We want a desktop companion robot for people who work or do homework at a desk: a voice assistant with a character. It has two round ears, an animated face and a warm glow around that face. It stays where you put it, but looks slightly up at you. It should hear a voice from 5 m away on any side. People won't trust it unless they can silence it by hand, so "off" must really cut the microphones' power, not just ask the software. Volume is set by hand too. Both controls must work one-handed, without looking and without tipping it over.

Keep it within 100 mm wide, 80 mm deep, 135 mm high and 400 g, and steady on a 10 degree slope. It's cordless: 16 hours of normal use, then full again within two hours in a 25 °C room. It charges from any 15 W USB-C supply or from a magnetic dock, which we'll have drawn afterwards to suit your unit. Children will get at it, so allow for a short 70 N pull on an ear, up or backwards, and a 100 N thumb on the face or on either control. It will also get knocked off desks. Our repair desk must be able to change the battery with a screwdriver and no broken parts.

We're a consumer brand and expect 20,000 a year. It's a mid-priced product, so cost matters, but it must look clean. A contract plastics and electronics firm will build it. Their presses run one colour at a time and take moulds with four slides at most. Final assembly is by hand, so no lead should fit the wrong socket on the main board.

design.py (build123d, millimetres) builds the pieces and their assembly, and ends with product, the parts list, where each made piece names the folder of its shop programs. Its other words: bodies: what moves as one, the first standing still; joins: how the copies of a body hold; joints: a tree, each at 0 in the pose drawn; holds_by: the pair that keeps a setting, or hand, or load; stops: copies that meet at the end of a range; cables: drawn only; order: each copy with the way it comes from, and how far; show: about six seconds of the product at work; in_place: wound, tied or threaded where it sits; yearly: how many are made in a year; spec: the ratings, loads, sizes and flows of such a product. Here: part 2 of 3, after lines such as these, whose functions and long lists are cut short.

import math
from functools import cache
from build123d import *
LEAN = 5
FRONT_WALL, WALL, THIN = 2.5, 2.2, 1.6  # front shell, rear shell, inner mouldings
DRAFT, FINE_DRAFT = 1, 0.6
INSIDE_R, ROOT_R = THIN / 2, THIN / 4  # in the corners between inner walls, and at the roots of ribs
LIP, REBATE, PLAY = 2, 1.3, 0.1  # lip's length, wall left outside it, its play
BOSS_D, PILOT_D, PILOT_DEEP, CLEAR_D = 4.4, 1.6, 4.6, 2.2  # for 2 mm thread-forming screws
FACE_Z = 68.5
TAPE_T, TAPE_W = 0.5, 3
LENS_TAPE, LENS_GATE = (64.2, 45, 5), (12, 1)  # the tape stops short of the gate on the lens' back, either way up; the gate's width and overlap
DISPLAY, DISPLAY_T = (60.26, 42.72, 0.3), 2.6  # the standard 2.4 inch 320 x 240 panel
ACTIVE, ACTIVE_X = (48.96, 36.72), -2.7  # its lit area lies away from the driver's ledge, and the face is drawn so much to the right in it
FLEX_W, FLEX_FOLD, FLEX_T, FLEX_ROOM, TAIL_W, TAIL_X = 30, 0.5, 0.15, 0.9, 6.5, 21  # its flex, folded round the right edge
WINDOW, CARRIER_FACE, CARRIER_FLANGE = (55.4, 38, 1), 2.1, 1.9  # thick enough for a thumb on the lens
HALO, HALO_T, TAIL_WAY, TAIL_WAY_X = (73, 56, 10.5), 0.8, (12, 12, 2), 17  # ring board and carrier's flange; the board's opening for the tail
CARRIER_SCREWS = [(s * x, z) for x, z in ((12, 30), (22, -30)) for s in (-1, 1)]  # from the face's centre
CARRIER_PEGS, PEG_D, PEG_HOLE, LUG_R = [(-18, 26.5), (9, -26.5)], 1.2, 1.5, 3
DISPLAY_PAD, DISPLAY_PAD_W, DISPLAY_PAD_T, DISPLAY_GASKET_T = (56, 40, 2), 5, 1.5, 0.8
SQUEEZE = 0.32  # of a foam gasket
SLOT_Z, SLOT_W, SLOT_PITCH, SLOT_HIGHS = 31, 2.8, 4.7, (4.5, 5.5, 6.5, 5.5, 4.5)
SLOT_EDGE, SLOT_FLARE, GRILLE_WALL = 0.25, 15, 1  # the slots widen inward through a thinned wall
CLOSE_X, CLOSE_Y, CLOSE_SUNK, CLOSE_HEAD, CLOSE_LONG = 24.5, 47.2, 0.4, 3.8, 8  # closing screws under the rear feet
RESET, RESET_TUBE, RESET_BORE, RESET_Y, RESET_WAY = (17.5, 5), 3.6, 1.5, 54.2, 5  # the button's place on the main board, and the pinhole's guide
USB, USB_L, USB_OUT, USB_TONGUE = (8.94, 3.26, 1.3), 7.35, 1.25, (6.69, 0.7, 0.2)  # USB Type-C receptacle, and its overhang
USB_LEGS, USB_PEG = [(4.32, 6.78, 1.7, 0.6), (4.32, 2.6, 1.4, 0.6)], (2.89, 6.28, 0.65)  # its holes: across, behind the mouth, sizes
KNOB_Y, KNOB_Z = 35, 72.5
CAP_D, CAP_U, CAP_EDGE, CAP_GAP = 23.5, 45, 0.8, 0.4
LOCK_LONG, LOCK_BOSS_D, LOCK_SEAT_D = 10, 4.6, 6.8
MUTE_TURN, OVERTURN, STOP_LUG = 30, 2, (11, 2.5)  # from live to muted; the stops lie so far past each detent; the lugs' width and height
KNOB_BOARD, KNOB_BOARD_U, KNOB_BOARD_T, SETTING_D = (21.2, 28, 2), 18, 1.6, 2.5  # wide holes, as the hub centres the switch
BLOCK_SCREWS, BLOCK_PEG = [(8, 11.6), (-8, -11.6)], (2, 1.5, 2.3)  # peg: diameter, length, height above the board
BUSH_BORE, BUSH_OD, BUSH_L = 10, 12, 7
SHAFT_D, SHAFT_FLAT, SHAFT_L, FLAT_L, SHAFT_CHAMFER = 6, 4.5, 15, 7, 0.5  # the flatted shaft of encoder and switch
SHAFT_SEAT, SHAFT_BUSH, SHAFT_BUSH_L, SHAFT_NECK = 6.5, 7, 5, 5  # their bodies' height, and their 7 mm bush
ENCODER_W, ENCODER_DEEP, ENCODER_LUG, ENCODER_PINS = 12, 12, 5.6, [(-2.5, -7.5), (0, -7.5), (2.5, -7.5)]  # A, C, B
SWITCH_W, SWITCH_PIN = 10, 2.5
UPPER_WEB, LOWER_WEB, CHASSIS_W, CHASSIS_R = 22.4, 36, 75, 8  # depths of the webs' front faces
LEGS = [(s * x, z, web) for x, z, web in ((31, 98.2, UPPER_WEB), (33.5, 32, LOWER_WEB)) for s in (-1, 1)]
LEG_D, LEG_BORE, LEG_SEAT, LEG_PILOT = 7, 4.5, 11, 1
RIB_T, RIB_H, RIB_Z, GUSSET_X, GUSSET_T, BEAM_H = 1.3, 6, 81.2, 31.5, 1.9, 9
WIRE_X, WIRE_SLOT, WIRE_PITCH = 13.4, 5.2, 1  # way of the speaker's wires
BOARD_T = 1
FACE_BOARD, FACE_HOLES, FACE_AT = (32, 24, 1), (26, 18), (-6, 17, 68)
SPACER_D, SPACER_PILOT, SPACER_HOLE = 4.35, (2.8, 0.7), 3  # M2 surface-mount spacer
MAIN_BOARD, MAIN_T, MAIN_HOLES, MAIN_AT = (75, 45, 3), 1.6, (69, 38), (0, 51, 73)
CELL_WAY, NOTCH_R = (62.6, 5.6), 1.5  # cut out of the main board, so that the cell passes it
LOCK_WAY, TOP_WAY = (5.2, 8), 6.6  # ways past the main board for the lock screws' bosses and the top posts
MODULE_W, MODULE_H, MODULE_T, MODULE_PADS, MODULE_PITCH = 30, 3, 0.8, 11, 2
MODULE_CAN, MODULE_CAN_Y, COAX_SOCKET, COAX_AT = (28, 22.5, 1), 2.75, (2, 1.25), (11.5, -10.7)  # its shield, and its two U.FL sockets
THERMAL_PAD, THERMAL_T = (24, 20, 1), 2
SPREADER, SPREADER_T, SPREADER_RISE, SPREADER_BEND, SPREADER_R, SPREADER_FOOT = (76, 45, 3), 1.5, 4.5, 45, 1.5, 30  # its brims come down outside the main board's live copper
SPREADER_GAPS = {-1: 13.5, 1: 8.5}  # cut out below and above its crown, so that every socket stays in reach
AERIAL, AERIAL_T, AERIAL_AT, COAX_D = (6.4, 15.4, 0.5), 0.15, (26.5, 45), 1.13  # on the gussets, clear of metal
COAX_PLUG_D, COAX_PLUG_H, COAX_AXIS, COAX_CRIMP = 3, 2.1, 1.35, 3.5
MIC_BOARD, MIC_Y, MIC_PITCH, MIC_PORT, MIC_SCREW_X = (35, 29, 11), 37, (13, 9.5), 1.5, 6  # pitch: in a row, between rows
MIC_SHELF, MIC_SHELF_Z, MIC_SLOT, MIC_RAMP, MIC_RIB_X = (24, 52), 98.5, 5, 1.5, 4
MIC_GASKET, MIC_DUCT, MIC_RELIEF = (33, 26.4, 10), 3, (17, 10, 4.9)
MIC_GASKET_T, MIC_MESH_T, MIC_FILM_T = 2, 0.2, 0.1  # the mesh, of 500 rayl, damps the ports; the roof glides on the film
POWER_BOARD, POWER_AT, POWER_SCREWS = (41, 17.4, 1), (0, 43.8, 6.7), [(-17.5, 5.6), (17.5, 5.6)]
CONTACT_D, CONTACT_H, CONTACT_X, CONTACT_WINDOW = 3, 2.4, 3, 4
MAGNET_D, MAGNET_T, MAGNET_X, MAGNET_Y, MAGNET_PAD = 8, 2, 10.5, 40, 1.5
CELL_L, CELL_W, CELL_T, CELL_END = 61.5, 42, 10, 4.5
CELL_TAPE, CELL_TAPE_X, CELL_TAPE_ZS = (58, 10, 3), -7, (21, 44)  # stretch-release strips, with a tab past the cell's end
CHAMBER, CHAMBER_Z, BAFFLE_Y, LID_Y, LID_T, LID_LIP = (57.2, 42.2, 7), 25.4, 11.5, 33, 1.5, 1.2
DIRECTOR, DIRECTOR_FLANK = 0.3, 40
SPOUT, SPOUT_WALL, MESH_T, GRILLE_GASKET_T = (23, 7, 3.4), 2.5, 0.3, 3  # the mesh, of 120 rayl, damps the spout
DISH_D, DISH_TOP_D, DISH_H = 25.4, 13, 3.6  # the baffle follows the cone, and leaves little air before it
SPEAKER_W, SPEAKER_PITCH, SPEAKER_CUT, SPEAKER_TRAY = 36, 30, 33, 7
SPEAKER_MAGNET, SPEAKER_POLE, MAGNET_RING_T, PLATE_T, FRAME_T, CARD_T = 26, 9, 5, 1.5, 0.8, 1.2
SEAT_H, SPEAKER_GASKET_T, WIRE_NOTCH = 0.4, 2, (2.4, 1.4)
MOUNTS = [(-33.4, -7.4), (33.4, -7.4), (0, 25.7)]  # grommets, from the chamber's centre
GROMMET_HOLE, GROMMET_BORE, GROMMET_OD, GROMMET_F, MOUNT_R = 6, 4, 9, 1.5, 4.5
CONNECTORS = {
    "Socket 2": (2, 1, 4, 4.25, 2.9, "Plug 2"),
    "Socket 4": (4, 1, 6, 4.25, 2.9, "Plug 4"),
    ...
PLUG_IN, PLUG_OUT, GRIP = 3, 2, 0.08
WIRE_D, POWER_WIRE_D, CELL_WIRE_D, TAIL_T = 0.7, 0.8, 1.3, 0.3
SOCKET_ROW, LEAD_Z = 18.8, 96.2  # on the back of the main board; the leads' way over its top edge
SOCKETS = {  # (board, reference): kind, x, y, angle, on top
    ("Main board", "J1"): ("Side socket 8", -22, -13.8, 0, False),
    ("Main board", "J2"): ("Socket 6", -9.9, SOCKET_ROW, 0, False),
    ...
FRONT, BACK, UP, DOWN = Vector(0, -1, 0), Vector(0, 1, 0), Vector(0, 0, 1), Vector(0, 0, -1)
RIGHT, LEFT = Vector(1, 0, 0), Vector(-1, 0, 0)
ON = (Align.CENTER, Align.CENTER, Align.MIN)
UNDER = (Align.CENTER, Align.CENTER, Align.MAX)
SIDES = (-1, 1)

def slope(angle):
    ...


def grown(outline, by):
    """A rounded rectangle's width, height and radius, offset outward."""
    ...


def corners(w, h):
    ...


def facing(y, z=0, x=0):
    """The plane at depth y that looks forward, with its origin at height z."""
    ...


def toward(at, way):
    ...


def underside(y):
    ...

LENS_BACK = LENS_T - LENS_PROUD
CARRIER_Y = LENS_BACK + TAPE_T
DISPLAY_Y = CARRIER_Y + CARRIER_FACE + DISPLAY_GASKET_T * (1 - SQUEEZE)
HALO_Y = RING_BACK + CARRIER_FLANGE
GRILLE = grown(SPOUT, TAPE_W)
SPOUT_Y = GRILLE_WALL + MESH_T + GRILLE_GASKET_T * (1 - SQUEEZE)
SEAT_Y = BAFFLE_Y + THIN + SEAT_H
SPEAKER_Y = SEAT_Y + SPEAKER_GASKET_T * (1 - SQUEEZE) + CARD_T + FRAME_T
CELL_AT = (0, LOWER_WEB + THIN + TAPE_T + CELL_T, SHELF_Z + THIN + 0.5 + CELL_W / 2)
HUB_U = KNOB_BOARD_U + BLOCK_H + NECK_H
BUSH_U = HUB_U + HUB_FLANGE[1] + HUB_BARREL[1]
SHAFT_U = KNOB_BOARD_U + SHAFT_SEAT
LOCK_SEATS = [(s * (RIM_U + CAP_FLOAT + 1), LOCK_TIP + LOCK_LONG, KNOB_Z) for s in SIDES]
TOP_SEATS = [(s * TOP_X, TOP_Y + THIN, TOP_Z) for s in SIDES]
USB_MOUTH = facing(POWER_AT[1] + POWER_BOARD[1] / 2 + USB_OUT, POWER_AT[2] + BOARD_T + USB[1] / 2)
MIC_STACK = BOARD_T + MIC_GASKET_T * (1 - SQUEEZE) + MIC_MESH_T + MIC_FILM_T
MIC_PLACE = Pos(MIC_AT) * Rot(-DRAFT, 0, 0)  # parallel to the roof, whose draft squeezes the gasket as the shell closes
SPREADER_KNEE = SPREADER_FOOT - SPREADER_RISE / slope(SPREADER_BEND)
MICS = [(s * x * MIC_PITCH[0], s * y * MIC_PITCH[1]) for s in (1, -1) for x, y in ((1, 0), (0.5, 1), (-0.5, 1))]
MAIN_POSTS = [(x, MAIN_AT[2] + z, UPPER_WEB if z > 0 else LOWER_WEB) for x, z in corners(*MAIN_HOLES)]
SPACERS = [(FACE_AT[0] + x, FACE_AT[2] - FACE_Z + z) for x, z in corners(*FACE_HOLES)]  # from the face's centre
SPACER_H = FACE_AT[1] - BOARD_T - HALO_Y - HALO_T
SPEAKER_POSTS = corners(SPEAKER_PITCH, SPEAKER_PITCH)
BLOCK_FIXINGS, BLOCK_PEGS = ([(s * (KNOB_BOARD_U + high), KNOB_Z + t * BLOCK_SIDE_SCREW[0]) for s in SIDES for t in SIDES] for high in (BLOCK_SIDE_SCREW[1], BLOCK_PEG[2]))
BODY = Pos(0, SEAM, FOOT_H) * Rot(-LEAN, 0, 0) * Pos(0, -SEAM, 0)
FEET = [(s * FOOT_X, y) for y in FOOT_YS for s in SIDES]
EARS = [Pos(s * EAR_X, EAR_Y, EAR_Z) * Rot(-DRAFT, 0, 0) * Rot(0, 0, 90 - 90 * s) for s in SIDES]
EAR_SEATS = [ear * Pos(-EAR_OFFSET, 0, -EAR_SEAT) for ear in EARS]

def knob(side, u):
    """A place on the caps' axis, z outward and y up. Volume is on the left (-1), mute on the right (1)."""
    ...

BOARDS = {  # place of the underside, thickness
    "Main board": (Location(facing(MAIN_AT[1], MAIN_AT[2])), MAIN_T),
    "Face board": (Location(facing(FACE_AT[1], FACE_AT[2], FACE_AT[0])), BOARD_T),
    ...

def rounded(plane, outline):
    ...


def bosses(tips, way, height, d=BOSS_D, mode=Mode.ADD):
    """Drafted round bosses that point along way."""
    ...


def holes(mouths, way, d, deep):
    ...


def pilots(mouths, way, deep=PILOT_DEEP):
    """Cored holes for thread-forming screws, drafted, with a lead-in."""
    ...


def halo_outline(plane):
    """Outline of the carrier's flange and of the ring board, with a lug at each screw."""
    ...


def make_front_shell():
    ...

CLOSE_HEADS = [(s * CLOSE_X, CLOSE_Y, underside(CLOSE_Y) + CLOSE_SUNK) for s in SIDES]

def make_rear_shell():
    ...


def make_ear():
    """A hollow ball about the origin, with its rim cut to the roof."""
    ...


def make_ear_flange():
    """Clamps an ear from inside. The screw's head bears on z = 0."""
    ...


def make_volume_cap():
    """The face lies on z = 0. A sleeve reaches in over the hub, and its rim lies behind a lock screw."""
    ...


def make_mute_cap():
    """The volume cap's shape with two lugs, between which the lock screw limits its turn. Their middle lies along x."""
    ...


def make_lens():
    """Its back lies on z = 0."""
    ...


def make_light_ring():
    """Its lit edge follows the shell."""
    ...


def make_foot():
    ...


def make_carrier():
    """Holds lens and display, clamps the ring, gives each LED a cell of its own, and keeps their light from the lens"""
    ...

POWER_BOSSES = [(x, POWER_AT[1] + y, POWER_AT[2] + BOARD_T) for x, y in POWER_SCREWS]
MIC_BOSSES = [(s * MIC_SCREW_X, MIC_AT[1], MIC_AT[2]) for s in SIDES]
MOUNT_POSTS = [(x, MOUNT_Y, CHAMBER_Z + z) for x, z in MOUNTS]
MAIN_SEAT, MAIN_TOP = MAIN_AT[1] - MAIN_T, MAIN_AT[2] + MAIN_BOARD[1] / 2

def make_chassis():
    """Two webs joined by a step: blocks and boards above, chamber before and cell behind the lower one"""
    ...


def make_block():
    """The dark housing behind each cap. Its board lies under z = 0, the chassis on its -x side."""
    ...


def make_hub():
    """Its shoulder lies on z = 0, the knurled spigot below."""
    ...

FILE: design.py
def make_chamber():
    """The speaker's sealed box, with a spout to the slots"""
    deep, inside = LID_Y - BAFFLE_Y, BAFFLE_Y + THIN
    posts = [(x, SPEAKER_Y - FRAME_T, CHAMBER_Z + z) for x, z in SPEAKER_POSTS]
    with BuildPart() as chamber:
        extrude(rounded(facing(LID_Y, CHAMBER_Z), CHAMBER), deep, taper=DRAFT)
        fillet(chamber.faces().sort_by(Axis.Y)[0].edges(), INSIDE_R + THIN)
        extrude(rounded(facing(LID_Y, CHAMBER_Z), grown(CHAMBER, -THIN)), deep - THIN, taper=DRAFT, mode=Mode.SUBTRACT)
        fillet(chamber.edges().filter_by_position(Axis.Y, inside - 0.01, inside + 0.01), INSIDE_R)
        with Locations(toward((0, inside, CHAMBER_Z), BACK)):  # the speaker's seat, and the dish that follows its cone
            Cylinder(SPEAKER_W / 2, SEAT_H, align=ON)
            with Locations((0, 0, SEAT_H)):
                Cone(DISH_D / 2, DISH_TOP_D / 2, DISH_H, align=ON)
        with BuildPart(mode=Mode.SUBTRACT):  # the dish is hollow below the spout
            with Locations(toward((0, BAFFLE_Y, CHAMBER_Z), BACK)):
                Cone(DISH_D / 2 - 1, DISH_TOP_D / 2 - 1, DISH_H, align=ON)
            split(bisect_by=Plane.XY.offset(SLOT_Z - SPOUT[1] / 2), keep=Keep.BOTTOM)
        with BuildPart():  # the spout, which ends in the baffle and the dish
            with Locations(toward((0, BAFFLE_Y + THIN / 2, CHAMBER_Z), BACK)):
                Cone(DISH_D / 2 - 1, DISH_TOP_D / 2 - 1, DISH_H, align=ON)
                Cylinder(SPEAKER_W / 2, deep, align=UNDER)
            extrude(rounded(facing(SPOUT_Y, SLOT_Z), grown(SPOUT, SPOUT_WALL)), -SPEAKER_Y, taper=-FINE_DRAFT, mode=Mode.INTERSECT)
        fillet(chamber.edges(Select.NEW), INSIDE_R)
        extrude(rounded(facing(SPOUT_Y, SLOT_Z), grown(SPOUT, PLAY)), -SPEAKER_Y, taper=FINE_DRAFT, mode=Mode.SUBTRACT)
        bosses(posts, BACK, posts[0][1] - inside)
        bosses([(x, BAFFLE_Y - 1.4, z) for x, _, z in posts], FRONT, 1.4, BOSS_D - 0.6)  # keep the pilots blind
        pilots(posts, BACK, PILOT_DEEP + 0.1)
        with Locations(facing(LID_Y, CHAMBER_Z + CHAMBER[1] / 2, WIRE_X)):  # way out for the wires
            Box(WIRE_NOTCH[0], 4 * THIN, WIRE_NOTCH[1], align=ON, mode=Mode.SUBTRACT)
    return chamber.part


def make_lid():
    """Welded on by ultrasound. The weld lies on z = 0"""
    with BuildPart() as lid:
        extrude(rounded(Plane.XY, grown(CHAMBER, DIRECTOR - THIN / 2)), DIRECTOR, taper=DIRECTOR_FLANK)  # energy director, which the weld melts down
        extrude(rounded(Plane.XY, grown(CHAMBER, -DIRECTOR - THIN / 2)), DIRECTOR, taper=-DIRECTOR_FLANK, mode=Mode.SUBTRACT)
        with Locations((WIRE_X, CHAMBER[1] / 2)):
            Box(WIRE_NOTCH[0], 4 * THIN, DIRECTOR, align=ON, mode=Mode.SUBTRACT)
        with BuildSketch():
            RectangleRounded(*CHAMBER)
            for x, z in MOUNTS:
                out = Vector(math.copysign(1, x), 0) if x else Vector(0, 1)
                with Locations(Vector(x, z) - out * MOUNT_R):
                    SlotCenterToCenter(2 * MOUNT_R, 2 * MOUNT_R, rotation=0 if x else 90)
            with Locations(*MOUNTS):
                Circle(GROMMET_HOLE / 2, mode=Mode.SUBTRACT)
        extrude(amount=-LID_T)
        with BuildSketch():  # locates it in the chamber
            RectangleRounded(*grown(CHAMBER, -THIN - PLAY))
            RectangleRounded(*grown(CHAMBER, -THIN - PLAY - LID_LIP), mode=Mode.SUBTRACT)
            with Locations((WIRE_X, CHAMBER[1] / 2)):
                Rectangle(WIRE_SLOT, 8, mode=Mode.SUBTRACT)
        extrude(amount=LID_LIP)
    return lid.part


# ---- Sheet
def notches(sketch, outline, gaps, more=()):
    """Notches the sketch in hand: gaps in its lower (-1) and upper (1) edge, the lock screws' ways at its sides, and more as (x, y, width, height)."""
    w, h, _ = outline
    ways = [(0, s * h / 2, CELL_WAY[0], 2 * deep) for s, deep in gaps.items()]
    ways += [(s * MAIN_BOARD[0] / 2, KNOB_Z - MAIN_AT[2], 2 * LOCK_WAY[0], LOCK_WAY[1]) for s in SIDES]
    before = [v.center() for v in sketch.vertices()]
    for x, y, wide, high in [*ways, *more]:
        with Locations((x, y)):
            Rectangle(wide, high, mode=Mode.SUBTRACT)
    fillet([v for v in sketch.vertices() if v.center() not in before], NOTCH_R)


def make_spreader():
    """A shallow hat over the module, on the main board's screws. Its brims lie on z = 0"""
    w, h, _ = SPREADER
    t, foot, knee = SPREADER_T, SPREADER_FOOT, SPREADER_KNEE
    low, high = t / 2, SPREADER_RISE + t / 2
    with BuildPart() as spreader:
        with BuildSketch(Plane.XZ):
            with BuildLine():
                FilletPolyline((-w / 2, low), (-foot, low), (-knee, high), (knee, high), (foot, low), (w / 2, low), radius=SPREADER_R + t / 2)
                offset(amount=t / 2, side=Side.BOTH, kind=Kind.INTERSECTION)
            make_face()
        extrude(amount=h, both=True)
        with BuildSketch() as plan:
            RectangleRounded(*SPREADER)
            notches(plan, SPREADER, SPREADER_GAPS)
            with Locations((-RESET[0], RESET[1])):
                Circle(RESET_WAY / 2, mode=Mode.SUBTRACT)
            with Locations(*corners(*MAIN_HOLES)):
                Circle(CLEAR_D / 2 + PLAY, mode=Mode.SUBTRACT)
        extrude(amount=2 * high, mode=Mode.INTERSECT)
    return spreader.part


MIC_OPENINGS = [(0, 0, MIC_RELIEF), *[(x, y, MIC_DUCT) for x, y in MICS]]
CUT_OUTS = {  # die-cut pieces: thickness, outline, and holes as (x, y, outline or diameter)
    "Lens tape": (TAPE_T, LENS_TAPE, [(0, 0, grown(WINDOW, 0.5))]),
    "Display gasket": (DISPLAY_GASKET_T, grown(DISPLAY, PLAY), [(0, 0, WINDOW)]),
    "Display pad": (DISPLAY_PAD_T, DISPLAY_PAD, [(0, 0, grown(DISPLAY_PAD, -DISPLAY_PAD_W))]),
    "Grille mesh": (MESH_T, GRILLE, []),
    "Grille gasket": (GRILLE_GASKET_T, GRILLE, [(0, 0, SPOUT)]),
    "Speaker gasket": (SPEAKER_GASKET_T, SPEAKER_W, [(0, 0, SPEAKER_W - 2 * TAPE_W)]),
    "Microphone mesh": (MIC_MESH_T, MIC_GASKET, [(0, 0, MIC_RELIEF)]),
    "Microphone gasket": (MIC_GASKET_T, MIC_GASKET, MIC_OPENINGS),
    "Microphone film": (MIC_FILM_T, MIC_GASKET, MIC_OPENINGS),
    "Cell tape": (TAPE_T, CELL_TAPE, []),
}


def make_cut_out(name):
    thickness, outline, openings = CUT_OUTS[name]
    with BuildPart() as piece:
        with BuildSketch():
            for x, y, shape, mode in [(0, 0, outline, Mode.ADD), *[(*opening, Mode.SUBTRACT) for opening in openings]]:
                with Locations((x, y)):
                    RectangleRounded(*shape, mode=mode) if isinstance(shape, tuple) else Circle(shape / 2, mode=mode)
        extrude(amount=thickness)
    return piece.part


# ---- Boards, bare
def plain_board(outline, thickness, screws, drills=(), slots=()):
    with BuildPart() as board:
        with BuildSketch():
            RectangleRounded(*outline)
            for x, y, d in [*[(x, y, CLEAR_D) for x, y in screws], *drills]:
                with Locations((x, y)):
                    Circle(d / 2, mode=Mode.SUBTRACT)
            for x, y, w, h in slots:
                with Locations((x, y)):
                    SlotOverall(max(w, h), min(w, h), rotation=90 * (h > w), mode=Mode.SUBTRACT)
        extrude(amount=thickness)
    return board.part


SWITCH_PINS = [(k * SWITCH_PIN, s * SWITCH_PIN) for s in SIDES for k in (-1, 0, 1)]
ENCODER_SLOTS = [(0, s * ENCODER_LUG, 2.6, 1.6) for s in SIDES]
SETTING_HOLES = [(x, y, SETTING_D) for x, y in BLOCK_SCREWS]
MIC_HOLE = 0.5


def make_main_board():
    with BuildPart() as board:
        with BuildSketch() as plan:
            RectangleRounded(*MAIN_BOARD)
            notches(plan, MAIN_BOARD, {-1: CELL_WAY[1]}, [(x, z - MAIN_AT[2] + TOP_WAY / 2, TOP_WAY, 2 * TOP_WAY) for x, _, z in TOP_SEATS])
            with Locations(*corners(*MAIN_HOLES)):
                Circle(CLEAR_D / 2, mode=Mode.SUBTRACT)
        extrude(amount=MAIN_T)
    return board.part


def make_face_board():
    return plain_board(FACE_BOARD, BOARD_T, corners(*FACE_HOLES))


def make_power_board():
    mouth_y, (peg_x, peg_y, peg_d) = POWER_BOARD[1] / 2 + USB_OUT, USB_PEG
    return plain_board(POWER_BOARD, BOARD_T, POWER_SCREWS, [(s * peg_x, mouth_y - peg_y, peg_d) for s in SIDES],
                       [(s * x, mouth_y - y, wide, long) for x, y, long, wide in USB_LEGS for s in SIDES])


def make_microphone_board():
    return plain_board(MIC_BOARD, BOARD_T, [(s * MIC_SCREW_X, 0) for s in SIDES], [(x, y, MIC_HOLE) for x, y in MICS])


def make_volume_board():
    return plain_board(KNOB_BOARD, KNOB_BOARD_T, [], [*SETTING_HOLES, *[(-y, x, 1) for x, y in ENCODER_PINS]], ENCODER_SLOTS)


def make_mute_board():
    return plain_board(KNOB_BOARD, KNOB_BOARD_T, [], [*SETTING_HOLES, *[(x, y, 0.9) for x, y in SWITCH_PINS]])


def make_ring_board():
    with BuildPart() as board:
        extrude(halo_outline(Plane.XY), HALO_T)
        extrude(rounded(Plane(origin=(TAIL_WAY_X, 0, 0)), TAIL_WAY), HALO_T, mode=Mode.SUBTRACT)
        holes([(x, y, HALO_T) for x, y in SPACERS], UP, SPACER_HOLE, HALO_T)
        holes([(x, y, HALO_T) for x, y in CARRIER_PEGS], UP, PEG_HOLE, HALO_T)
    return board.part


# ---- Bought pieces
def make_display():
    """Its front lies on z = 0."""
    with BuildPart() as display:
        extrude(rounded(Plane.XY, DISPLAY), -DISPLAY_T)
        with Locations((ACTIVE_X, 0)):
            Box(*ACTIVE, 0.1, align=UNDER, mode=Mode.SUBTRACT)
        edge = DISPLAY[0] / 2
        with Locations((edge, 0, -DISPLAY_T)):  # the flex goes round the edge, and narrows to its tail on the back
            Box(FLEX_FOLD, FLEX_W, 2 * DISPLAY_T / 3, align=(Align.MIN, Align.CENTER, Align.MIN))
        with BuildSketch(Plane.XY.offset(-DISPLAY_T)):
            Polygon((TAIL_X, TAIL_W / 2), (TAIL_X, -TAIL_W / 2), (edge + FLEX_FOLD, -FLEX_W / 2), (edge + FLEX_FOLD, FLEX_W / 2), align=None)
        extrude(amount=-FLEX_T)
    return display.part


def make_module():
    with BuildPart() as module:
        Box(MODULE_W, MODULE_W, MODULE_T, align=ON)
        extrude(rounded(Plane(origin=(0, MODULE_CAN_Y, 0)), MODULE_CAN), MODULE_H)  # shield can
        chamfer(module.faces().sort_by(Axis.Z)[-1].edges(), 0.3)
        with Locations(*[(s * COAX_AT[0], COAX_AT[1], MODULE_T) for s in SIDES]):
            Cylinder(COAX_SOCKET[0] / 2, COAX_SOCKET[1], align=ON)
    return module.part


def make_aerial():
    with BuildPart() as aerial:
        extrude(rounded(Plane.XY, AERIAL), AERIAL_T)
        with Locations((0, 0, AERIAL_T)):  # where its coax is soldered on
            Box(3, 2, COAX_D, align=ON)
        fillet(aerial.faces().sort_by(Axis.Z)[-1].edges(), 0.4)
    return aerial.part


def make_aerial_plug():
    """A U.FL plug. Its mouth lies on z = 0, and its coax leaves along x."""
    with BuildPart() as plug:
        Cylinder(COAX_PLUG_D / 2, COAX_PLUG_H, align=ON)
        with Locations((0, 0, COAX_AXIS)):
            Box(COAX_CRIMP, COAX_D + 0.3, COAX_D + 0.3, align=(Align.MIN, Align.CENTER, Align.CENTER))
        Cylinder((COAX_SOCKET[0] - GRIP / 2) / 2, COAX_SOCKET[1] - 0.3, align=ON, mode=Mode.SUBTRACT)
    return plug.part


def make_usb_socket():
    """Its mouth lies on z = 0, and the board on its -y side."""
    with BuildPart() as socket:
        extrude(rounded(Plane.XY, USB), -USB_L)
        extrude(rounded(Plane.XY, grown(USB, -0.3)), 1 - USB_L, mode=Mode.SUBTRACT)
        extrude(rounded(Plane.XY.offset(-1.75), USB_TONGUE), 2 - USB_L)
        for x, behind, long, _ in USB_LEGS:
            with Locations(*[(s * x, 0, -behind) for s in SIDES]):
                Box(0.3, USB[1] / 2 + 0.95 * BOARD_T, long - 0.6, align=(Align.CENTER, Align.MAX, Align.CENTER))
    return socket.part


def make_spacer():
    """Stands on z = 0, with its pilot below."""
    with BuildPart() as spacer:
        Cylinder(SPACER_D / 2, SPACER_H, align=ON)
        Cylinder(SPACER_PILOT[0] / 2, SPACER_PILOT[1], align=UNDER)
        Cylinder(1, 3 * SPACER_H, mode=Mode.SUBTRACT)
        chamfer(spacer.faces().sort_by(Axis.Z)[-1].edges(), 0.2)
    return spacer.part


def make_thermal_pad():
    with BuildPart() as pad:
        extrude(rounded(Plane.XY, THERMAL_PAD), THERMAL_T)
    return pad.part


def make_cell():
    with BuildPart() as cell:
        with Locations((-CELL_END / 2, 0, 0)):
            Box(CELL_L - CELL_END, CELL_W, CELL_T, align=ON)
        fillet(cell.edges().filter_by(Axis.X), 0.3 * CELL_T)
        fillet(cell.faces().sort_by(Axis.X)[0].edges(), 0.12 * CELL_T)
    return cell.part


def make_cell_protection():
    with BuildPart() as board:
        with Locations((CELL_L / 2 - CELL_END / 2, 0, CELL_T / 2)):
            Box(CELL_END, CELL_W - 1.5, 5)
        fillet(board.faces().sort_by(Axis.X)[-1].edges(), 0.5)
    return board.part


def make_speaker_frame():
    """The back of its flange lies on z = 0; the sound goes to +z."""
    a, b, t, deep = SPEAKER_CUT / 2 - 1.5, SPEAKER_CUT / 2 - 2, FRAME_T, SPEAKER_TRAY
    with BuildPart() as frame:
        with BuildSketch(Plane.XZ):
            Polygon((0, -deep), (b, -deep), (a + 0.9, 0), (a + 0.9, t), (a, t), (b - 0.9, t - deep), (0, t - deep), align=None)
        revolve(axis=Axis.Z)
        with PolarLocations((a + b) / 2, 4):
            with Locations((0, 0, -deep / 2)):
                Box(12, 14, deep / 2, mode=Mode.SUBTRACT)
        with BuildSketch():
            RectangleRounded(SPEAKER_W, SPEAKER_W, (SPEAKER_W - SPEAKER_PITCH) / 2)
            Circle(a, mode=Mode.SUBTRACT)
            with Locations(*SPEAKER_POSTS):
                Circle(CLEAR_D / 2 + PLAY, mode=Mode.SUBTRACT)
        extrude(amount=t)
        with Locations((0, 0, -deep), (0, 0, -deep - PLATE_T - MAGNET_RING_T)):
            Cylinder(SPEAKER_MAGNET / 2 - 1, PLATE_T, align=UNDER)
        with Locations((0, 0, -deep)):
            Cylinder(SPEAKER_POLE / 2, 2 * PLATE_T + MAGNET_RING_T, align=UNDER)
    return frame.part


def make_speaker_magnet():
    with BuildPart() as magnet:
        with Locations((0, 0, -SPEAKER_TRAY - PLATE_T)):
            Cylinder(SPEAKER_MAGNET / 2, MAGNET_RING_T, align=UNDER)
            Cylinder(SPEAKER_POLE / 2 + 2, MAGNET_RING_T, align=UNDER, mode=Mode.SUBTRACT)
        chamfer(magnet.edges().filter_by(GeomType.CIRCLE), 0.5)
    return magnet.part


def make_speaker_cone():
    a, c, low, roll = SPEAKER_CUT / 2 - 1.5, SPEAKER_POLE / 2, 2.5 - SPEAKER_TRAY, 2.8
    with BuildPart() as cone:
        with BuildSketch(Plane.XZ):  # edge, roll, cone and dust cap
            with BuildLine():
                for z in (FRAME_T, FRAME_T + 0.4):
                    Line((a + 1.5, z), (a - 0.5, z))
                    ThreePointArc((a - 0.5, z), (a - 0.5 - roll / 2, z + 0.35 * roll), (a - 0.5 - roll, z))
                    Line((a - 0.5 - roll, z), (c, low + z))
                    ThreePointArc((c, low + z), (c / 2, low + z + 0.26 * c), (0, low + z + 0.35 * c))
                Line((a + 1.5, FRAME_T), (a + 1.5, FRAME_T + 0.4))
                Line((0, low + 0.35 * c + FRAME_T), (0, low + 0.35 * c + FRAME_T + 0.4))
            make_face()
        revolve(axis=Axis.Z)
        with BuildSketch(Plane.XY.offset(FRAME_T)):  # card ring
            Circle(SPEAKER_W / 2 - 0.5)
            Circle(a + 0.5, mode=Mode.SUBTRACT)
        extrude(amount=CARD_T)
    return cone.part


TAG_X, TAG_Y = 3, SPEAKER_MAGNET / 2 - 0.9  # the speaker's solder tags


def make_speaker_terminals():
    with BuildPart() as terminals:
        with Locations((0, TAG_Y, -SPEAKER_TRAY)):
            Box(10, 2.8, 1, align=(Align.CENTER, Align.MIN, Align.MAX))
        with Locations(*[(s * TAG_X, TAG_Y, -SPEAKER_TRAY - 1) for s in SIDES]):
            Box(2.4, 3.6, 0.5, align=(Align.CENTER, Align.MIN, Align.MAX))
    return terminals.part


def shaft_bush():
    """Adds the bush that encoder and switch share, standing on z = 0, to the body in hand."""
    Cylinder(SHAFT_BUSH / 2, SHAFT_BUSH_L - 0.4, align=ON)
    with Locations((0, 0, SHAFT_BUSH_L)):
        Cone(SHAFT_BUSH / 2, SHAFT_BUSH / 2 - 0.4, 0.4, align=UNDER)
        Cylinder((SHAFT_NECK + PLAY) / 2, SHAFT_BUSH_L + 2.5, align=UNDER, mode=Mode.SUBTRACT)


def make_encoder_body():
    """The seat of its bush lies on z = 0."""
    with BuildPart() as body:
        Box(ENCODER_W - 0.8, ENCODER_DEEP, SHAFT_SEAT, align=UNDER)
        chamfer(body.edges().filter_by(Axis.Z), 0.8)
        Box(ENCODER_W, 9, 1, align=UNDER)  # the steel frame, folded down at both sides
        with Locations(*[(s * (ENCODER_W / 2 - 0.3), 0, 0) for s in SIDES]):
            Box(0.6, 5, SHAFT_SEAT - 1, align=UNDER)
        with Locations(*[(s * ENCODER_LUG, 0, 2 - SHAFT_SEAT) for s in SIDES]):
            Box(0.6, 2.1, 5, align=UNDER)  # lugs through the board
        for x, y in ENCODER_PINS:
            with Locations((x, y + 1.3, 1.5 - SHAFT_SEAT)):
                Box(0.8, 3, 0.4)
            with Locations((x, y, 1.7 - SHAFT_SEAT)):
                Box(0.8, 0.4, 5.2, align=UNDER)
        shaft_bush()
    return body.part


def make_switch_body():
    """The seat of its bush lies on z = 0."""
    with BuildPart() as body:
        Box(SWITCH_W, SWITCH_W, SHAFT_SEAT, align=UNDER)
        chamfer(body.edges().filter_by(Axis.Z), 0.8)
        with Locations(*[(x, y, -SHAFT_SEAT) for x, y in SWITCH_PINS]):
            Box(0.6, 0.3, 3.5, align=UNDER)
        shaft_bush()
    return body.part


def make_shaft():
    """Of encoder and switch alike. The seat of the bush lies on z = 0, the flat toward -x."""
    with BuildPart() as shaft:
        with Locations((0, 0, SHAFT_L)):
            Cylinder(SHAFT_D / 2, SHAFT_L - SHAFT_BUSH_L - PLAY, align=UNDER)
            Cylinder(SHAFT_NECK / 2, SHAFT_L + 2.4, align=UNDER)  # the neck that runs in the bush
        chamfer(shaft.edges().group_by(Axis.Z)[-1], SHAFT_CHAMFER)
        with Locations((SHAFT_D / 2 - SHAFT_FLAT, 0, SHAFT_L)):
            Box(SHAFT_D, SHAFT_D, FLAT_L, align=(Align.MAX, Align.CENTER, Align.MAX), mode=Mode.SUBTRACT)
    return shaft.part

def make_bush():
    with BuildPart() as bush:
        Cylinder(BUSH_OD / 2, BUSH_L, align=UNDER)
        chamfer(bush.edges().filter_by(GeomType.CIRCLE).sort_by(Axis.Z)[0], 0.45)
        Cylinder(BUSH_BORE / 2, 3 * BUSH_L, mode=Mode.SUBTRACT)
        chamfer(bush.faces().sort_by(Axis.Z)[-1].inner_wires()[0].edges(), 0.3)
    return bush.part


def make_grommet():
    with BuildPart() as grommet:
        with Locations((0, 0, GROMMET_F / 2), (0, 0, -LID_T - GROMMET_F / 2)):
            Cylinder(GROMMET_OD / 2, GROMMET_F)
        fillet(grommet.edges(), 0.4 * GROMMET_F)
        Cylinder(GROMMET_HOLE / 2, LID_T, align=UNDER)
        Cylinder(GROMMET_BORE / 2, 4 * LID_T + 4 * GROMMET_F, mode=Mode.SUBTRACT)
    return grommet.part


def make_wire_seal():
    """Fills the chamber's notch round both wires. Its top lies on z = 0"""
    with BuildPart() as seal:
        Box(*WIRE_NOTCH, THIN, align=UNDER)
        holes([(s * WIRE_PITCH / 2, 0, 0) for s in SIDES], UP, POWER_WIRE_D, THIN)
    return seal.part


def make_magnet():
    with BuildPart() as magnet:
        Cylinder(MAGNET_D / 2, MAGNET_T, align=ON)
        chamfer(magnet.edges().filter_by(GeomType.CIRCLE), 0.15)
    return magnet.part


def make_contact():
    with BuildPart() as contact:
        Cylinder(CONTACT_D / 2, CONTACT_H, align=UNDER)
        chamfer(contact.edges().filter_by(GeomType.CIRCLE).sort_by(Axis.Z)[0], 0.2)
    return contact.part


def make_screw(long, head="pan", pointed=True):
    """A 2 mm screw with a cross recess. Its head: pan, pan with a flange, wafer, countersunk, or ISO 7045."""
    d, top = {"countersunk": (CLOSE_HEAD, 0), "wafer": (4, 0.6), "ISO 7045": (4, 1.6)}.get(head, (3.8, 1.6))
    tip, tip_d = (1.6, 0.4) if pointed else (0.24, 1.52)
    with BuildPart() as screw:
        Cylinder(1, long - tip, align=UNDER)
        with Locations((0, 0, -long)):
            Cone(tip_d / 2, 1, tip, align=ON)
        if head == "countersunk":
            Cone(1, d / 2, d / 2 - 1, align=UNDER)
        else:
            Cylinder(d / 2, top, align=ON)
            fillet(screw.edges().sort_by(Axis.Z)[-1], 0.45 * top)
        if head == "flange":
            Cylinder(3.5, 0.5, align=ON)
        with Locations((0, 0, top)):
            Box(1.9, 0.45, 0.8, align=UNDER, mode=Mode.SUBTRACT)
            Box(0.45, 1.9, 0.8, align=UNDER, mode=Mode.SUBTRACT)
    return screw.part


def mouth(kind):
    """Where a socket takes its plug: z points out of it, x along its row of pins."""
    _, _, _, long, thick, _ = CONNECTORS[kind]
    return Pos(0, 0, long) if kind.startswith("Socket") else Pos(0, -long / 2, thick / 2) * Rot(90, 0, 0)


def plug_nose(kind, plane, tight=0.0):
    """Section of a plug's nose, with the groove that keys it."""
    ways, pitch, _, _, thick, plug = CONNECTORS[kind]
    with BuildSketch(plane) as nose:
        Rectangle(ways * pitch + 0.6 + tight, thick - 0.9 if plug else 0.4)
        if plug:
            with Locations((0, (thick - 0.9) / 2)):
                Rectangle(0.6, 0.6, mode=Mode.SUBTRACT)
    return nose.sketch


def make_socket(kind):
    _, _, wide, long, thick, plug = CONNECTORS[kind]
    with BuildPart() as socket:
        with Locations(mouth(kind)):
            Box(wide, thick, long, align=UNDER)
        extrude(plug_nose(kind, Plane(mouth(kind))), -PLUG_IN if plug else -0.5, mode=Mode.SUBTRACT)
    return socket.part


def make_plug(kind):
    ways, pitch, _, _, thick, _ = CONNECTORS[kind]
    with BuildPart() as plug:
        Box(ways * pitch + 1, thick - 0.2, PLUG_OUT, align=ON)
        chamfer(plug.faces().sort_by(Axis.Z)[-1].edges(), 0.2)
        extrude(plug_nose(kind, Plane.XY, GRIP), -PLUG_IN)
    return plug.part


# ---- Places
def socket_place(key):
    _, x, y, angle, on_top = SOCKETS[key]
    place, thickness = BOARDS[key[0]]
    return place * Pos(x, y, thickness * on_top) * Rot(0, 0, angle) * Rot(0, 0 if on_top else 180, 0)


def plug_place(key):
    return socket_place(key) * mouth(SOCKETS[key][0])


def sockets_of(kind):
    return [key for key in SOCKETS if SOCKETS[key][0] == kind]


def plugs_of(plug):
    return [key for key in SOCKETS if CONNECTORS[SOCKETS[key][0]][-1] == plug]


def on_body(piece, places):
    return [BODY * Location(place) * piece for place in places]


ENCODER = knob(-1, SHAFT_U) * Rot(0, 0, 90)
LIVE = Rot(0, 0, -MUTE_TURN / 2)  # the mute cap and its shaft, with the microphones on
RING_BOARD_BACK = HALO_Y + HALO_T
AERIALS = [Pos(s * (GUSSET_X + GUSSET_T / 2), LOWER_WEB, AERIAL_AT[1]) * Rot(0, 0, -s * FINE_DRAFT) * Location(Plane(
    origin=(0, AERIAL_AT[0] - LOWER_WEB, 0), x_dir=BACK, z_dir=(s, 0, 0))) for s in SIDES]
COAX_PLUGS = [Location(Plane(origin=(s * COAX_AT[0], MAIN_AT[1] + MODULE_T + 0.3, MAIN_AT[2] + COAX_AT[1]), x_dir=(s, 0, 0), z_dir=BACK)) for s in SIDES]
SPEAKER = facing(SPEAKER_Y, CHAMBER_Z)
CELL = facing(CELL_AT[1], CELL_AT[2])
MAIN_BACK = Plane(origin=MAIN_AT, x_dir=(-1, 0, 0), z_dir=BACK)
WIRE_EXIT = Vector(WIRE_X, LID_Y - WIRE_NOTCH[1] / 2, CHAMBER_Z + CHAMBER[1] / 2)
LONG_SCREWS = {  # 2 x 8
    "legs": [toward((x, LEG_SEAT + THIN, z), BACK) for x, z, _ in LEGS],
    "main": [toward((x, MAIN_AT[1] + SPREADER_T, z), BACK) for x, z, _ in MAIN_POSTS],
    "ears": [seat * Rot(180, 0, 0) for seat in EAR_SEATS],
    "top": [toward(seat, BACK) for seat in TOP_SEATS],
}
MEDIUM_SCREWS = {  # 2 x 6
    "carrier": [toward((x, RING_BOARD_BACK, FACE_Z + z), BACK) for x, z in CARRIER_SCREWS],
    "blocks": [toward((x, UPPER_WEB, z), FRONT) for x, z in BLOCK_FIXINGS],
    "volume": [BOARDS["Volume board"][0] * toward((x, y, 0), DOWN) for x, y in BLOCK_SCREWS],
    "mute": [BOARDS["Mute board"][0] * toward((x, y, 0), DOWN) for x, y in BLOCK_SCREWS],
}
FLAT_SCREWS = {  # 2 x 5, wafer head
    "microphones": [Pos(x, y, z + BOARD_T) for x, y, z in MIC_BOSSES],
    "power": [toward((x, y, z - BOARD_T), DOWN) for x, y, z in POWER_BOSSES],
}

if __name__ == "__main__":
    foot = make_foot()
    assembly = Compound(children=[
        BODY * make_front_shell(),  # Front shell-1
        BODY * make_rear_shell(),  # Rear shell-1
        *on_body(make_ear(), EARS),  # Ear
        *on_body(make_ear_flange(), EAR_SEATS),  # Ear flange
        *on_body(make_volume_cap(), [knob(-1, CAP_U)]),  # Volume cap
        *on_body(make_mute_cap(), [knob(1, CAP_U) * LIVE]),  # Mute cap
        *on_body(make_lens(), [facing(LENS_BACK, FACE_Z)]),  # Lens
        BODY * make_light_ring(),  # Light ring-1
        *[Pos(x, y, 0) * foot for x, y in FEET],  # Foot
        BODY * make_carrier(),  # Display carrier-1
        BODY * make_chassis(),  # Chassis-1
        *on_body(make_block(), [knob(s, KNOB_BOARD_U) * Rot(0, 0, 90 - 90 * s) for s in SIDES]),  # Knob block
        *on_body(make_hub(), [knob(s, HUB_U) for s in SIDES]),  # Hub
        *on_body(make_bush(), [knob(s, BUSH_U) for s in SIDES]),  # Bush
        *on_body(make_encoder_body(), [ENCODER]),  # Encoder body
        *on_body(make_shaft(), [knob(-1, SHAFT_U)]),  # Encoder shaft
        *on_body(make_switch_body(), [knob(1, SHAFT_U)]),  # Mute switch body
        *on_body(make_shaft(), [knob(1, SHAFT_U) * LIVE]),  # Mute switch stem
        BODY * make_chamber(),  # Speaker chamber-1
        *on_body(make_lid(), [facing(LID_Y, CHAMBER_Z)]),  # Chamber lid
        *on_body(make_grommet(), [facing(LID_Y, CHAMBER_Z + z, x) for x, z in MOUNTS]),  # Grommet
        *on_body(make_wire_seal(), [Pos(WIRE_EXIT)]),  # Wire seal
        *on_body(make_speaker_frame(), [SPEAKER]),  # Speaker frame
        *on_body(make_speaker_magnet(), [SPEAKER]),  # Speaker magnet
        *on_body(make_speaker_cone(), [SPEAKER]),  # Speaker cone
        *on_body(make_speaker_terminals(), [SPEAKER]),  # Speaker terminals
        *on_body(make_display(), [facing(DISPLAY_Y, FACE_Z)]),  # Display
        *on_body(make_cell(), [CELL]),  # Cell
        *on_body(make_cell_protection(), [CELL]),  # Cell protection
        *on_body(make_module(), [MAIN_BACK]),  # Compute module
        *on_body(make_aerial(), AERIALS),  # Aerial
        *on_body(make_aerial_plug(), COAX_PLUGS),  # Aerial plug
        *on_body(make_spreader(), [MAIN_BACK]),  # Heat spreader
        *on_body(make_main_board(), [BOARDS["Main board"][0]]),  # Main board
        *on_body(make_face_board(), [BOARDS["Face board"][0]]),  # Face board
        *on_body(make_ring_board(), [BOARDS["Ring board"][0]]),  # Ring board
        *on_body(make_microphone_board(), [BOARDS["Microphone board"][0]]),  # Microphone board
        *on_body(make_volume_board(), [BOARDS["Volume board"][0]]),  # Volume board
        *on_body(make_mute_board(), [BOARDS["Mute board"][0]]),  # Mute board
        *on_body(make_power_board(), [BOARDS["Power board"][0]]),  # Power board
        *on_body(make_spacer(), [toward((x, RING_BOARD_BACK, FACE_Z + z), BACK) for x, z in SPACERS]),  # Spacer
        *on_body(make_usb_socket(), [Plane(origin=USB_MOUTH.origin, x_dir=(-1, 0, 0), z_dir=BACK)]),  # USB socket
        *on_body(make_contact(), [Pos(POWER_AT) * Pos(s * CONTACT_X, 0) for s in SIDES]),  # Dock contact
        *on_body(make_magnet(), [Pos(s * MAGNET_X, MAGNET_Y, underside(MAGNET_Y) + WALL) * Rot(LEAN, 0, 0) for s in SIDES]),  # Dock magnet
        *on_body(make_cut_out("Lens tape"), [facing(CARRIER_Y, FACE_Z)]),  # Lens tape
        *on_body(make_cut_out("Display gasket"), [facing(CARRIER_Y + CARRIER_FACE + DISPLAY_GASKET_T, FACE_Z)]),  # Display gasket
        *on_body(make_cut_out("Display pad"), [facing(DISPLAY_Y + DISPLAY_T + DISPLAY_PAD_T, FACE_Z)]),  # Display pad
        *on_body(make_cut_out("Grille mesh"), [facing(GRILLE_WALL + MESH_T, SLOT_Z)]),  # Grille mesh
        *on_body(make_cut_out("Grille gasket"), [facing(GRILLE_WALL + MESH_T + GRILLE_GASKET_T, SLOT_Z)]),  # Grille gasket
        *on_body(make_cut_out("Speaker gasket"), [facing(SEAT_Y + SPEAKER_GASKET_T, CHAMBER_Z)]),  # Speaker gasket
        *on_body(make_cut_out("Microphone gasket"), [MIC_PLACE * Pos(0, 0, BOARD_T - MIC_GASKET_T * SQUEEZE)]),  # Microphone gasket
        *on_body(make_cut_out("Microphone mesh"), [MIC_PLACE * Pos(0, 0, MIC_STACK - MIC_FILM_T - MIC_MESH_T)]),  # Microphone mesh
        *on_body(make_cut_out("Microphone film"), [MIC_PLACE * Pos(0, 0, MIC_STACK - MIC_FILM_T)]),  # Microphone film
        *on_body(make_cut_out("Cell tape"), [facing(LOWER_WEB + THIN + TAPE_T, z, CELL_TAPE_X) for z in CELL_TAPE_ZS]),  # Cell tape
        *on_body(make_thermal_pad(), [Location(MAIN_BACK) * Pos(0, MODULE_CAN_Y, MODULE_H)]),  # Thermal pad
        *on_body(make_socket("Socket 2"), map(socket_place, sockets_of("Socket 2"))),  # Socket 2
        *on_body(make_socket("Socket 4"), map(socket_place, sockets_of("Socket 4"))),  # Socket 4
        *on_body(make_socket("Socket 5"), map(socket_place, sockets_of("Socket 5"))),  # Socket 5
        *on_body(make_socket("Socket 6"), map(socket_place, sockets_of("Socket 6"))),  # Socket 6
        *on_body(make_socket("Socket 7"), map(socket_place, sockets_of("Socket 7"))),  # Socket 7
        *on_body(make_socket("Side socket 4"), map(socket_place, sockets_of("Side socket 4"))),  # Side socket 4
        *on_body(make_socket("Side socket 5"), map(socket_place, sockets_of("Side socket 5"))),  # Side socket 5
        *on_body(make_socket("Side socket 8"), map(socket_place, sockets_of("Side socket 8"))),  # Side socket 8
        *on_body(make_socket("Cell socket"), map(socket_place, sockets_of("Cell socket"))),  # Cell socket
        *on_body(make_socket("Display socket"), map(socket_place, sockets_of("Display socket"))),  # Display socket
        *on_body(make_plug("Socket 2"), map(plug_place, plugs_of("Plug 2"))),  # Plug 2
        *on_body(make_plug("Socket 4"), map(plug_place, plugs_of("Plug 4"))),  # Plug 4
        *on_body(make_plug("Socket 5"), map(plug_place, plugs_of("Plug 5"))),  # Plug 5
        *on_body(make_plug("Socket 6"), map(plug_place, plugs_of("Plug 6"))),  # Plug 6
        *on_body(make_plug("Socket 7"), map(plug_place, plugs_of("Plug 7"))),  # Plug 7
        *on_body(make_plug("Side socket 8"), map(plug_place, plugs_of("Plug 8"))),  # Plug 8
        *on_body(make_plug("Cell socket"), map(plug_place, plugs_of("Cell plug"))),  # Cell plug
        *on_body(make_screw(8), sum(LONG_SCREWS.values(), [])),  # Long screw
        *on_body(make_screw(6), sum(MEDIUM_SCREWS.values(), [])),  # Medium screw
        *on_body(make_screw(5), [toward((x, SPEAKER_Y, CHAMBER_Z + z), BACK) for x, z in SPEAKER_POSTS]),  # Short screw
        *on_body(make_screw(5, "wafer"), sum(FLAT_SCREWS.values(), [])),  # Flat screw
        *on_body(make_screw(LOCK_LONG, pointed=False), [toward(seat, BACK) for seat in LOCK_SEATS]),  # Lock screw
        *on_body(make_screw(4, "ISO 7045", False), [toward((x, FACE_AT[1], FACE_Z + z), BACK) for x, z in SPACERS]),  # Machine screw
        *on_body(make_screw(4, "flange"), [toward(tip, FRONT) for tip in MOUNT_POSTS]),  # Flange screw
        *on_body(make_screw(CLOSE_LONG, "countersunk"), [toward(head, DOWN) for head in CLOSE_HEADS]),  # Closing screw
    ])


def point(at):
    return [round(v, 3) for v in (BODY * Pos(Vector(at))).position]


def way(direction):
    return [round(v, 5) for v in Vector(direction).rotate(Axis.X, -LEAN)]


def put(copies, source, travel=40):
    return {"put": copies.split(", ") if isinstance(copies, str) else copies, "from": way(source), "travel": travel}


def copies(piece, count):
    return [f"{piece}-{k + 1}" for k in range(count)]


def screws(group):
    piece, groups = next(kind for kind in (("Long screw", LONG_SCREWS), ("Medium screw", MEDIUM_SCREWS), ("Flat screw", FLAT_SCREWS)) if group in kind[1])
    owners = [name for name, places in groups.items() for _ in places]
    return [f"{piece}-{k + 1}" for k, name in enumerate(owners) if name == group]


def socket_name(key):
    return f"{SOCKETS[key][0]}-{sockets_of(SOCKETS[key][0]).index(key) + 1}"


def plug_name(key):
    plug = CONNECTORS[SOCKETS[key][0]][-1]
    return f"{plug}-{plugs_of(plug).index(key) + 1}"


def axes(place):
    plane = Plane(place)
    return plane.origin, plane.x_dir, plane.z_dir


def board_group(board, *steps):
    """A board with its sockets soldered on."""
    sockets = [put([socket_name(key)], axes(socket_place(key))[2], 10) for key in SOCKETS if key[0] == board]
    return {"group": board, "steps": [{"put": [f"{board}-1"]}, *sockets, *steps]}


def plug_in(*keys):
    return [put([plug_name(key)], axes(plug_place(key))[2], PLUG_IN + 1) for key in keys]


def knob_group(name, side, board):
    k, out = (side + 3) // 2, (side, 0, 0)
    return {"group": name, "steps": [
        {"put": [f"Knob block-{k}"]}, put(f"Hub-{k}", out, 15), put(f"Bush-{k}", out, 15),
        put(f"@{board}", (-side, 0, 0), 30), put(screws(name), (-side, 0, 0), 15)]}


def at_plug(key, leaving):
    """The stations where wires leave or enter a plug, at their crimps and at its back: point, direction, and the step from wire to wire."""
    origin, row, out = axes(plug_place(key))
    stations = [(origin + out * far, out if leaving else -out, row * CONNECTORS[SOCKETS[key][0]][1]) for far in (0, PLUG_OUT)]
    return stations if leaving else stations[::-1]


def lead(colours, d, *stations):
    """Wires side by side through the stations; a colour of None leaves that way empty."""
    return [{"d": d, "finish": f"{colour} plastic", "through": [
        ["body", point(Vector(at) + Vector(step) * (k - (len(colours) - 1) / 2)), way(Vector(heading).normalized())] for at, heading, step in stations]}
        for k, colour in enumerate(colours) if colour]


def bends(points, step, d):
    """Stations round the corners of a run, at a radius of three wire diameters."""
    points, stations = [Vector(p) for p in points], []
    for before, corner, after in zip(points, points[1:], points[2:]):
        into, out = (corner - before).normalized(), (after - corner).normalized()
        reach = 3.2 * d * slope(into.get_angle(out) / 2)
        stations += [(corner - into * reach, into, step), (corner + out * reach, out, step)]
    return stations


def over_the_top(socket, d=WIRE_D):
    """Stations over the main board's top edge, and round into a plug on its back."""
    end = at_plug(("Main board", socket), False)
    (x, y, z), _, step = end[0]
    r = 3.1 * d
    return [*[(at, BACK, step) for at in ((x, MAIN_SEAT - 1, LEAD_Z), (x, MIC_SHELF[1], LEAD_Z), (x, y, z + 2 * r))], ((x, y + r, z + r), DOWN, step), *end]


def rising(socket, from_x, corners, d=WIRE_D):
    """Stations round the corners (y, z), up before the main board while drifting across to a socket's place, and over into its plug."""
    x = SOCKETS["Main board", socket][1]
    points = [*[(from_x, y, z) for y, z in corners], (x, RISE_Y, LEAD_Z), (x, MAIN_SEAT, LEAD_Z)]
    return [*bends(points, LEFT, d), *over_the_top(socket, d)]


def knob_lead(side, board, socket, colours):
    """Up out of the block, inward in an arch, and back over the main board."""
    start = at_plug((board, "J1"), True)
    ((x, y, _), _, step), (z, up, across) = start[-1], KNOB_ARCH
    return lead(colours, WIRE_D, *start, ((x, y, z - up), UP, step), ((x - side * up, y, z), (-side, 0, 0), step),
                ((x - side * (up + across), y + across, z), BACK, LEFT), *over_the_top(socket))


def ring_lead():
    """Back from the ring board, and along under the face board to its plug."""
    start, end = at_plug(("Ring board", "J1"), True), at_plug(("Face board", "J3"), False)
    ((x0, y0, z0), _, _), ((x1, y1, z1), _, _) = start[-1], end[0]
    return lead(SIX[:4], WIRE_D, *start, ((x0 + y1 - y0, y1, z0), RIGHT, UP), ((x1 - z1 + z0, y1, z0), RIGHT, UP), *end)


def coax(k):
    """From an aerial round the edge of the lower web, and up behind the main board to the module."""
    s, feed, crimp = SIDES[k], AERIALS[k] * Pos(0, 0, AERIAL_T + COAX_D / 2), COAX_PLUGS[k] * Pos(COAX_CRIMP, 0, COAX_AXIS)
    run = [((s * x, y, z), (s * dx, dy, dz), UP) for (x, y, z), (dx, dy, dz) in COAX_RUN]
    return lead(["grey"], COAX_D, (feed.position, BACK, UP), *run, (crimp.position, (-s, 0, 0), UP))


RISE_Y, KNOB_ARCH, MIC_BIGHT = 44, (94, 2.5, 3.8), 83  # where the leads rise; the knob leads' height and two radii; the foot of a slack loop
TAIL_FOLD = (16, 12.5)
COAX_RUN = [((38.1, 36.8, 45), (0.05, 1, 0)), ((37, 50.5, 45.5), (-0.2, 0.9, 0.3)), ((34.5, 55.4, 54), (-0.2, 0, 1)), ((27, 55.2, 62.3), (-1, 0, 0)),
            ((19, 54.3, 62.3), (-1, -0.3, 0))]  # point and direction
INLET_RUN = [((-24.5, 41.3, 9.2), (-1, 0, 0), (0, -0.85, 0)), ((-27.5, 41.3, 9.2), (-1, 0, 0), (0, -0.85, 0)), ((-34.75, 42, 17.4), (0, 0, 1), (0, -0.85, 0)),
             ((-34, 48, 29), (0.3, 0.55, 0.8), (-0.45, -0.7, 0.55)), ((-25.5, 52.45, 41), (0.5, 0, 0.85), (-0.85, 0, 0.5))]  # point, direction, step from wire to wire
CELL_RUN = [((30.75, 43.1, 30), (1, 0, 0), (0, 0, -1.4)), ((35.2, 47.5, 30.5), (0, 1, 0.2), (0, 0, -1.4)), ((30.5, 52, 33), (-0.9, 0, 0.45), (-0.65, 0, -1.25)),
            ((22, 52, 46), (0, 0, 1), (-1.5, 0, 0))]
SIX = ["red", "black", "white", "yellow", "green", "blue"]
PLUGGED = [key for key in SOCKETS if CONNECTORS[SOCKETS[key][0]][-1]]
WHITE, PALE, BLACK = "#f1f0ee plastic", "#dcdcde plastic", "#17171a plastic"
SPEAKER_UNIT = "full-range loudspeaker 36 x 36 x 15, 4 ohm, 3 W"
CELL_UNIT = "lithium polymer pouch cell 104260, 3.7 V, 3000 mAh, 3 A, with protection board, thermistor and leads"
ENCODER_UNIT = "rotary encoder 11 mm, 20 detents, 20 pulses, shaft 15"
SWITCH_UNIT = "PCB rotary switch 10 x 10, 2 poles, 2 positions 30 degrees apart, 0.01 N m, 0.1 A, flatted shaft 6 x 15"
FACE_PLUG, TAIL_END = (plug_place(("Face board", ref)).position for ref in ("J1", "J2"))


def tail_run():
    """Corners (x, y) of the display's tail: through the ring board, and in a slack fold to the back of the face board."""
    (x, y), back = TAIL_FOLD, DISPLAY_Y + DISPLAY_T + TAIL_T / 2
    return [(TAIL_X, back), (x, back), (x, y), (TAIL_X, y), (TAIL_X, TAIL_END.Y), (TAIL_END.X, TAIL_END.Y)]


def made(name, material, finish, **more):
    return {name: {"folder": name.lower().replace(" ", "_"), "material": material, "finish": finish, **more}}


def bought(name, sold_as, material, finish, grams, **more):
    return {name: {"bought": sold_as, "material": material, "finish": finish, "grams": grams, **more}}


def forming(long):
    return [{"male": True, "d": 2, "pitch": -0.9, "from": [0, 0, 0], "to": [0, 0, -long]}]


product = {
    "name": "Desktop companion robot",
    "yearly": 20000,
    "pieces": {
        **made("Front shell", "PC-ABS", WHITE),
        **made("Rear shell", "PC-ABS", WHITE),
        **made("Ear", "PC-ABS", WHITE.replace("plastic", "paint")),
        **made("Ear flange", "PC-ABS", WHITE),
        **made("Volume cap", "ABS", PALE),
        **made("Mute cap", "ABS", PALE),
        **made("Lens", "PC", "#060608 plastic"),
        **made("Light ring", "PC", "#ff5a36 plastic"),
        **made("Foot", "rubber EPDM", "black rubber"),
        **made("Display carrier", "PC", BLACK),
        **made("Chassis", "PC-ABS", "#4a4c52 plastic"),
        **made("Knob block", "ABS", BLACK),
        **made("Hub", "aluminium 6061-T6", "aluminium"),
        **made("Speaker chamber", "ABS", BLACK),
        **made("Chamber lid", "ABS", BLACK),
        **made("Heat spreader", "aluminium 5052-H32", "aluminium"),
        **{name: entry for board in BOARDS for name, entry in made(board, "FR4", "#1c3a4a plastic").items()},
        **{name: entry for cut in CUT_OUTS for name, entry in made(cut, "foam", "black foam").items()},
        **made("Grille mesh", "fabric", "black fabric"),
        **made("Microphone mesh", "fabric", "black fabric"),
        **made("Microphone film", "PET", BLACK),
        **bought("Thermal pad", "soft thermal gap pad 24 x 20 x 2, 3 W/mK, adhesive on one side", "filled acrylic rubber", "#8fa3b8 rubber", 2.7),
        **bought("Wire seal", "one-part polyurethane sealant", "polyurethane rubber", "black rubber", 0.01),
        **bought("Bush", "plain sleeve bush 10 x 12 x 7, plastic", "filled pa6 with solid lubricant", "dark grey plastic", 0.35),
        **bought("Encoder body", ENCODER_UNIT, "zinc steel", "zinc steel", 4),
        **bought("Encoder shaft", ENCODER_UNIT, "aluminium", "aluminium", 1.05),
        **bought("Mute switch body", SWITCH_UNIT, "pa66 with a zinc bush", "black plastic", 2.2),
        **bought("Mute switch stem", SWITCH_UNIT, "aluminium", "aluminium", 1.05),
        **bought("Grommet", "rubber grommet for a 6 mm hole, 6 x 4, 1.5 mm panel", "rubber", "black rubber", 0.22),
        **bought("Speaker frame", SPEAKER_UNIT, "zinc steel", "zinc steel", 23),
        **bought("Speaker magnet", SPEAKER_UNIT, "hard ferrite", "black ferrite", 10),
        **bought("Speaker cone", SPEAKER_UNIT, "paper", "black paper", 0.6),
        **bought("Speaker terminals", SPEAKER_UNIT, "tinned brass on fibre board", "tin", 0.3),
        **bought("Display", "TFT display 2.4 inch, 320 x 240, SPI, 3.3 V 0.2 W, with backlight and 12-way flex tail", "glass", BLACK, 14),
        **bought("Cell", CELL_UNIT, "foil pouch, lithium polymer", "silver foil", 53),
        **bought("Cell protection", CELL_UNIT, "circuit board under polyimide tape", "yellow tape", 1.5),
        **bought("Compute module", "system-on-module 30 x 30, eight cores, dual-band Wi-Fi, Bluetooth 5.3, two U.FL sockets, shielded, 3.7 V 0.35 W mean, 3 W peak", "FR4 under a tinned steel can", "tin", 7),
        **bought("Dock contact", "surface-mount target pin 3 x 2.4 for spring probes, gold plated, 3 A", "brass", "gold", 0.14),
        **bought("USB socket", "USB Type-C receptacle, 16 pin, top mount with four shell legs, 5 V 3 A", "stainless steel", "stainless steel", 0.5),
        **bought("Aerial", "adhesive flex antenna 15.4 x 6.4, 2.4 and 5 GHz, with 75 mm of 1.13 coax", "copper on polyimide", "black plastic", 0.05),
        **bought("Aerial plug", "U.FL plug for 1.13 coax", "brass", "gold", 0.05),
        **bought("Spacer", "surface-mount spacer M2 x 7, tinned", "steel", "tin", 0.65,
                 threads=[{"male": False, "d": 2, "pitch": 0.4, "from": [0, 0, SPACER_H], "to": [0, 0, 0]}]),
        "Dock magnet": {"bought": "MAGNET 8x2"},
        **{name: entry for kind, (ways, pitch, *_, plug) in CONNECTORS.items() for name, entry in {
            **bought(kind, f"{'wire-to-board' if plug else 'flex cable'} header, {ways} way, {pitch} mm pitch, {'top' if kind.startswith('Socket') else 'side'} entry, {3 if pitch > 1 else 1 if plug else 0.5} A",
                     "pa66", "#e6dcc3 plastic", 0.03 * ways),
            **(bought(plug, f"keyed crimp housing, {ways} way, {pitch} mm pitch, {3 if pitch > 1 else 1} A", "pa66", "white plastic", 0.015 * ways) if plug else {})}.items()},
        "Long screw": {"bought": "TAPPING 2x8"},
        "Medium screw": {"bought": "TAPPING 2x6"},
        "Short screw": {"bought": "TAPPING 2x5"},
        "Machine screw": {"bought": "ISO7045 M2x4"},
        **bought("Flat screw", "thread-forming screw 2 x 5, wafer head 4 x 0.6, cross recess", "zinc steel", "zinc steel", 0.14, threads=forming(5)),
        **bought("Lock screw", "thread-forming screw 2 x 10, pan head, blunt end, cross recess", "zinc steel", "zinc steel", 0.3, threads=forming(LOCK_LONG)),
        **bought("Flange screw", "thread-forming screw 2 x 4, pan head with 7 mm flange, cross recess", "zinc steel", "zinc steel", 0.3, threads=forming(4)),
        **bought("Closing screw", "thread-forming screw 2 x 8, countersunk, cross recess", "zinc steel", "zinc steel", 0.2, threads=forming(CLOSE_LONG)),
    },
    "bodies": {
        "body": ["Front shell-1"],
        "volume cap": ["Volume cap-1", "Encoder shaft-1"],
        "mute cap": ["Mute cap-1", "Mute switch stem-1"],
    },
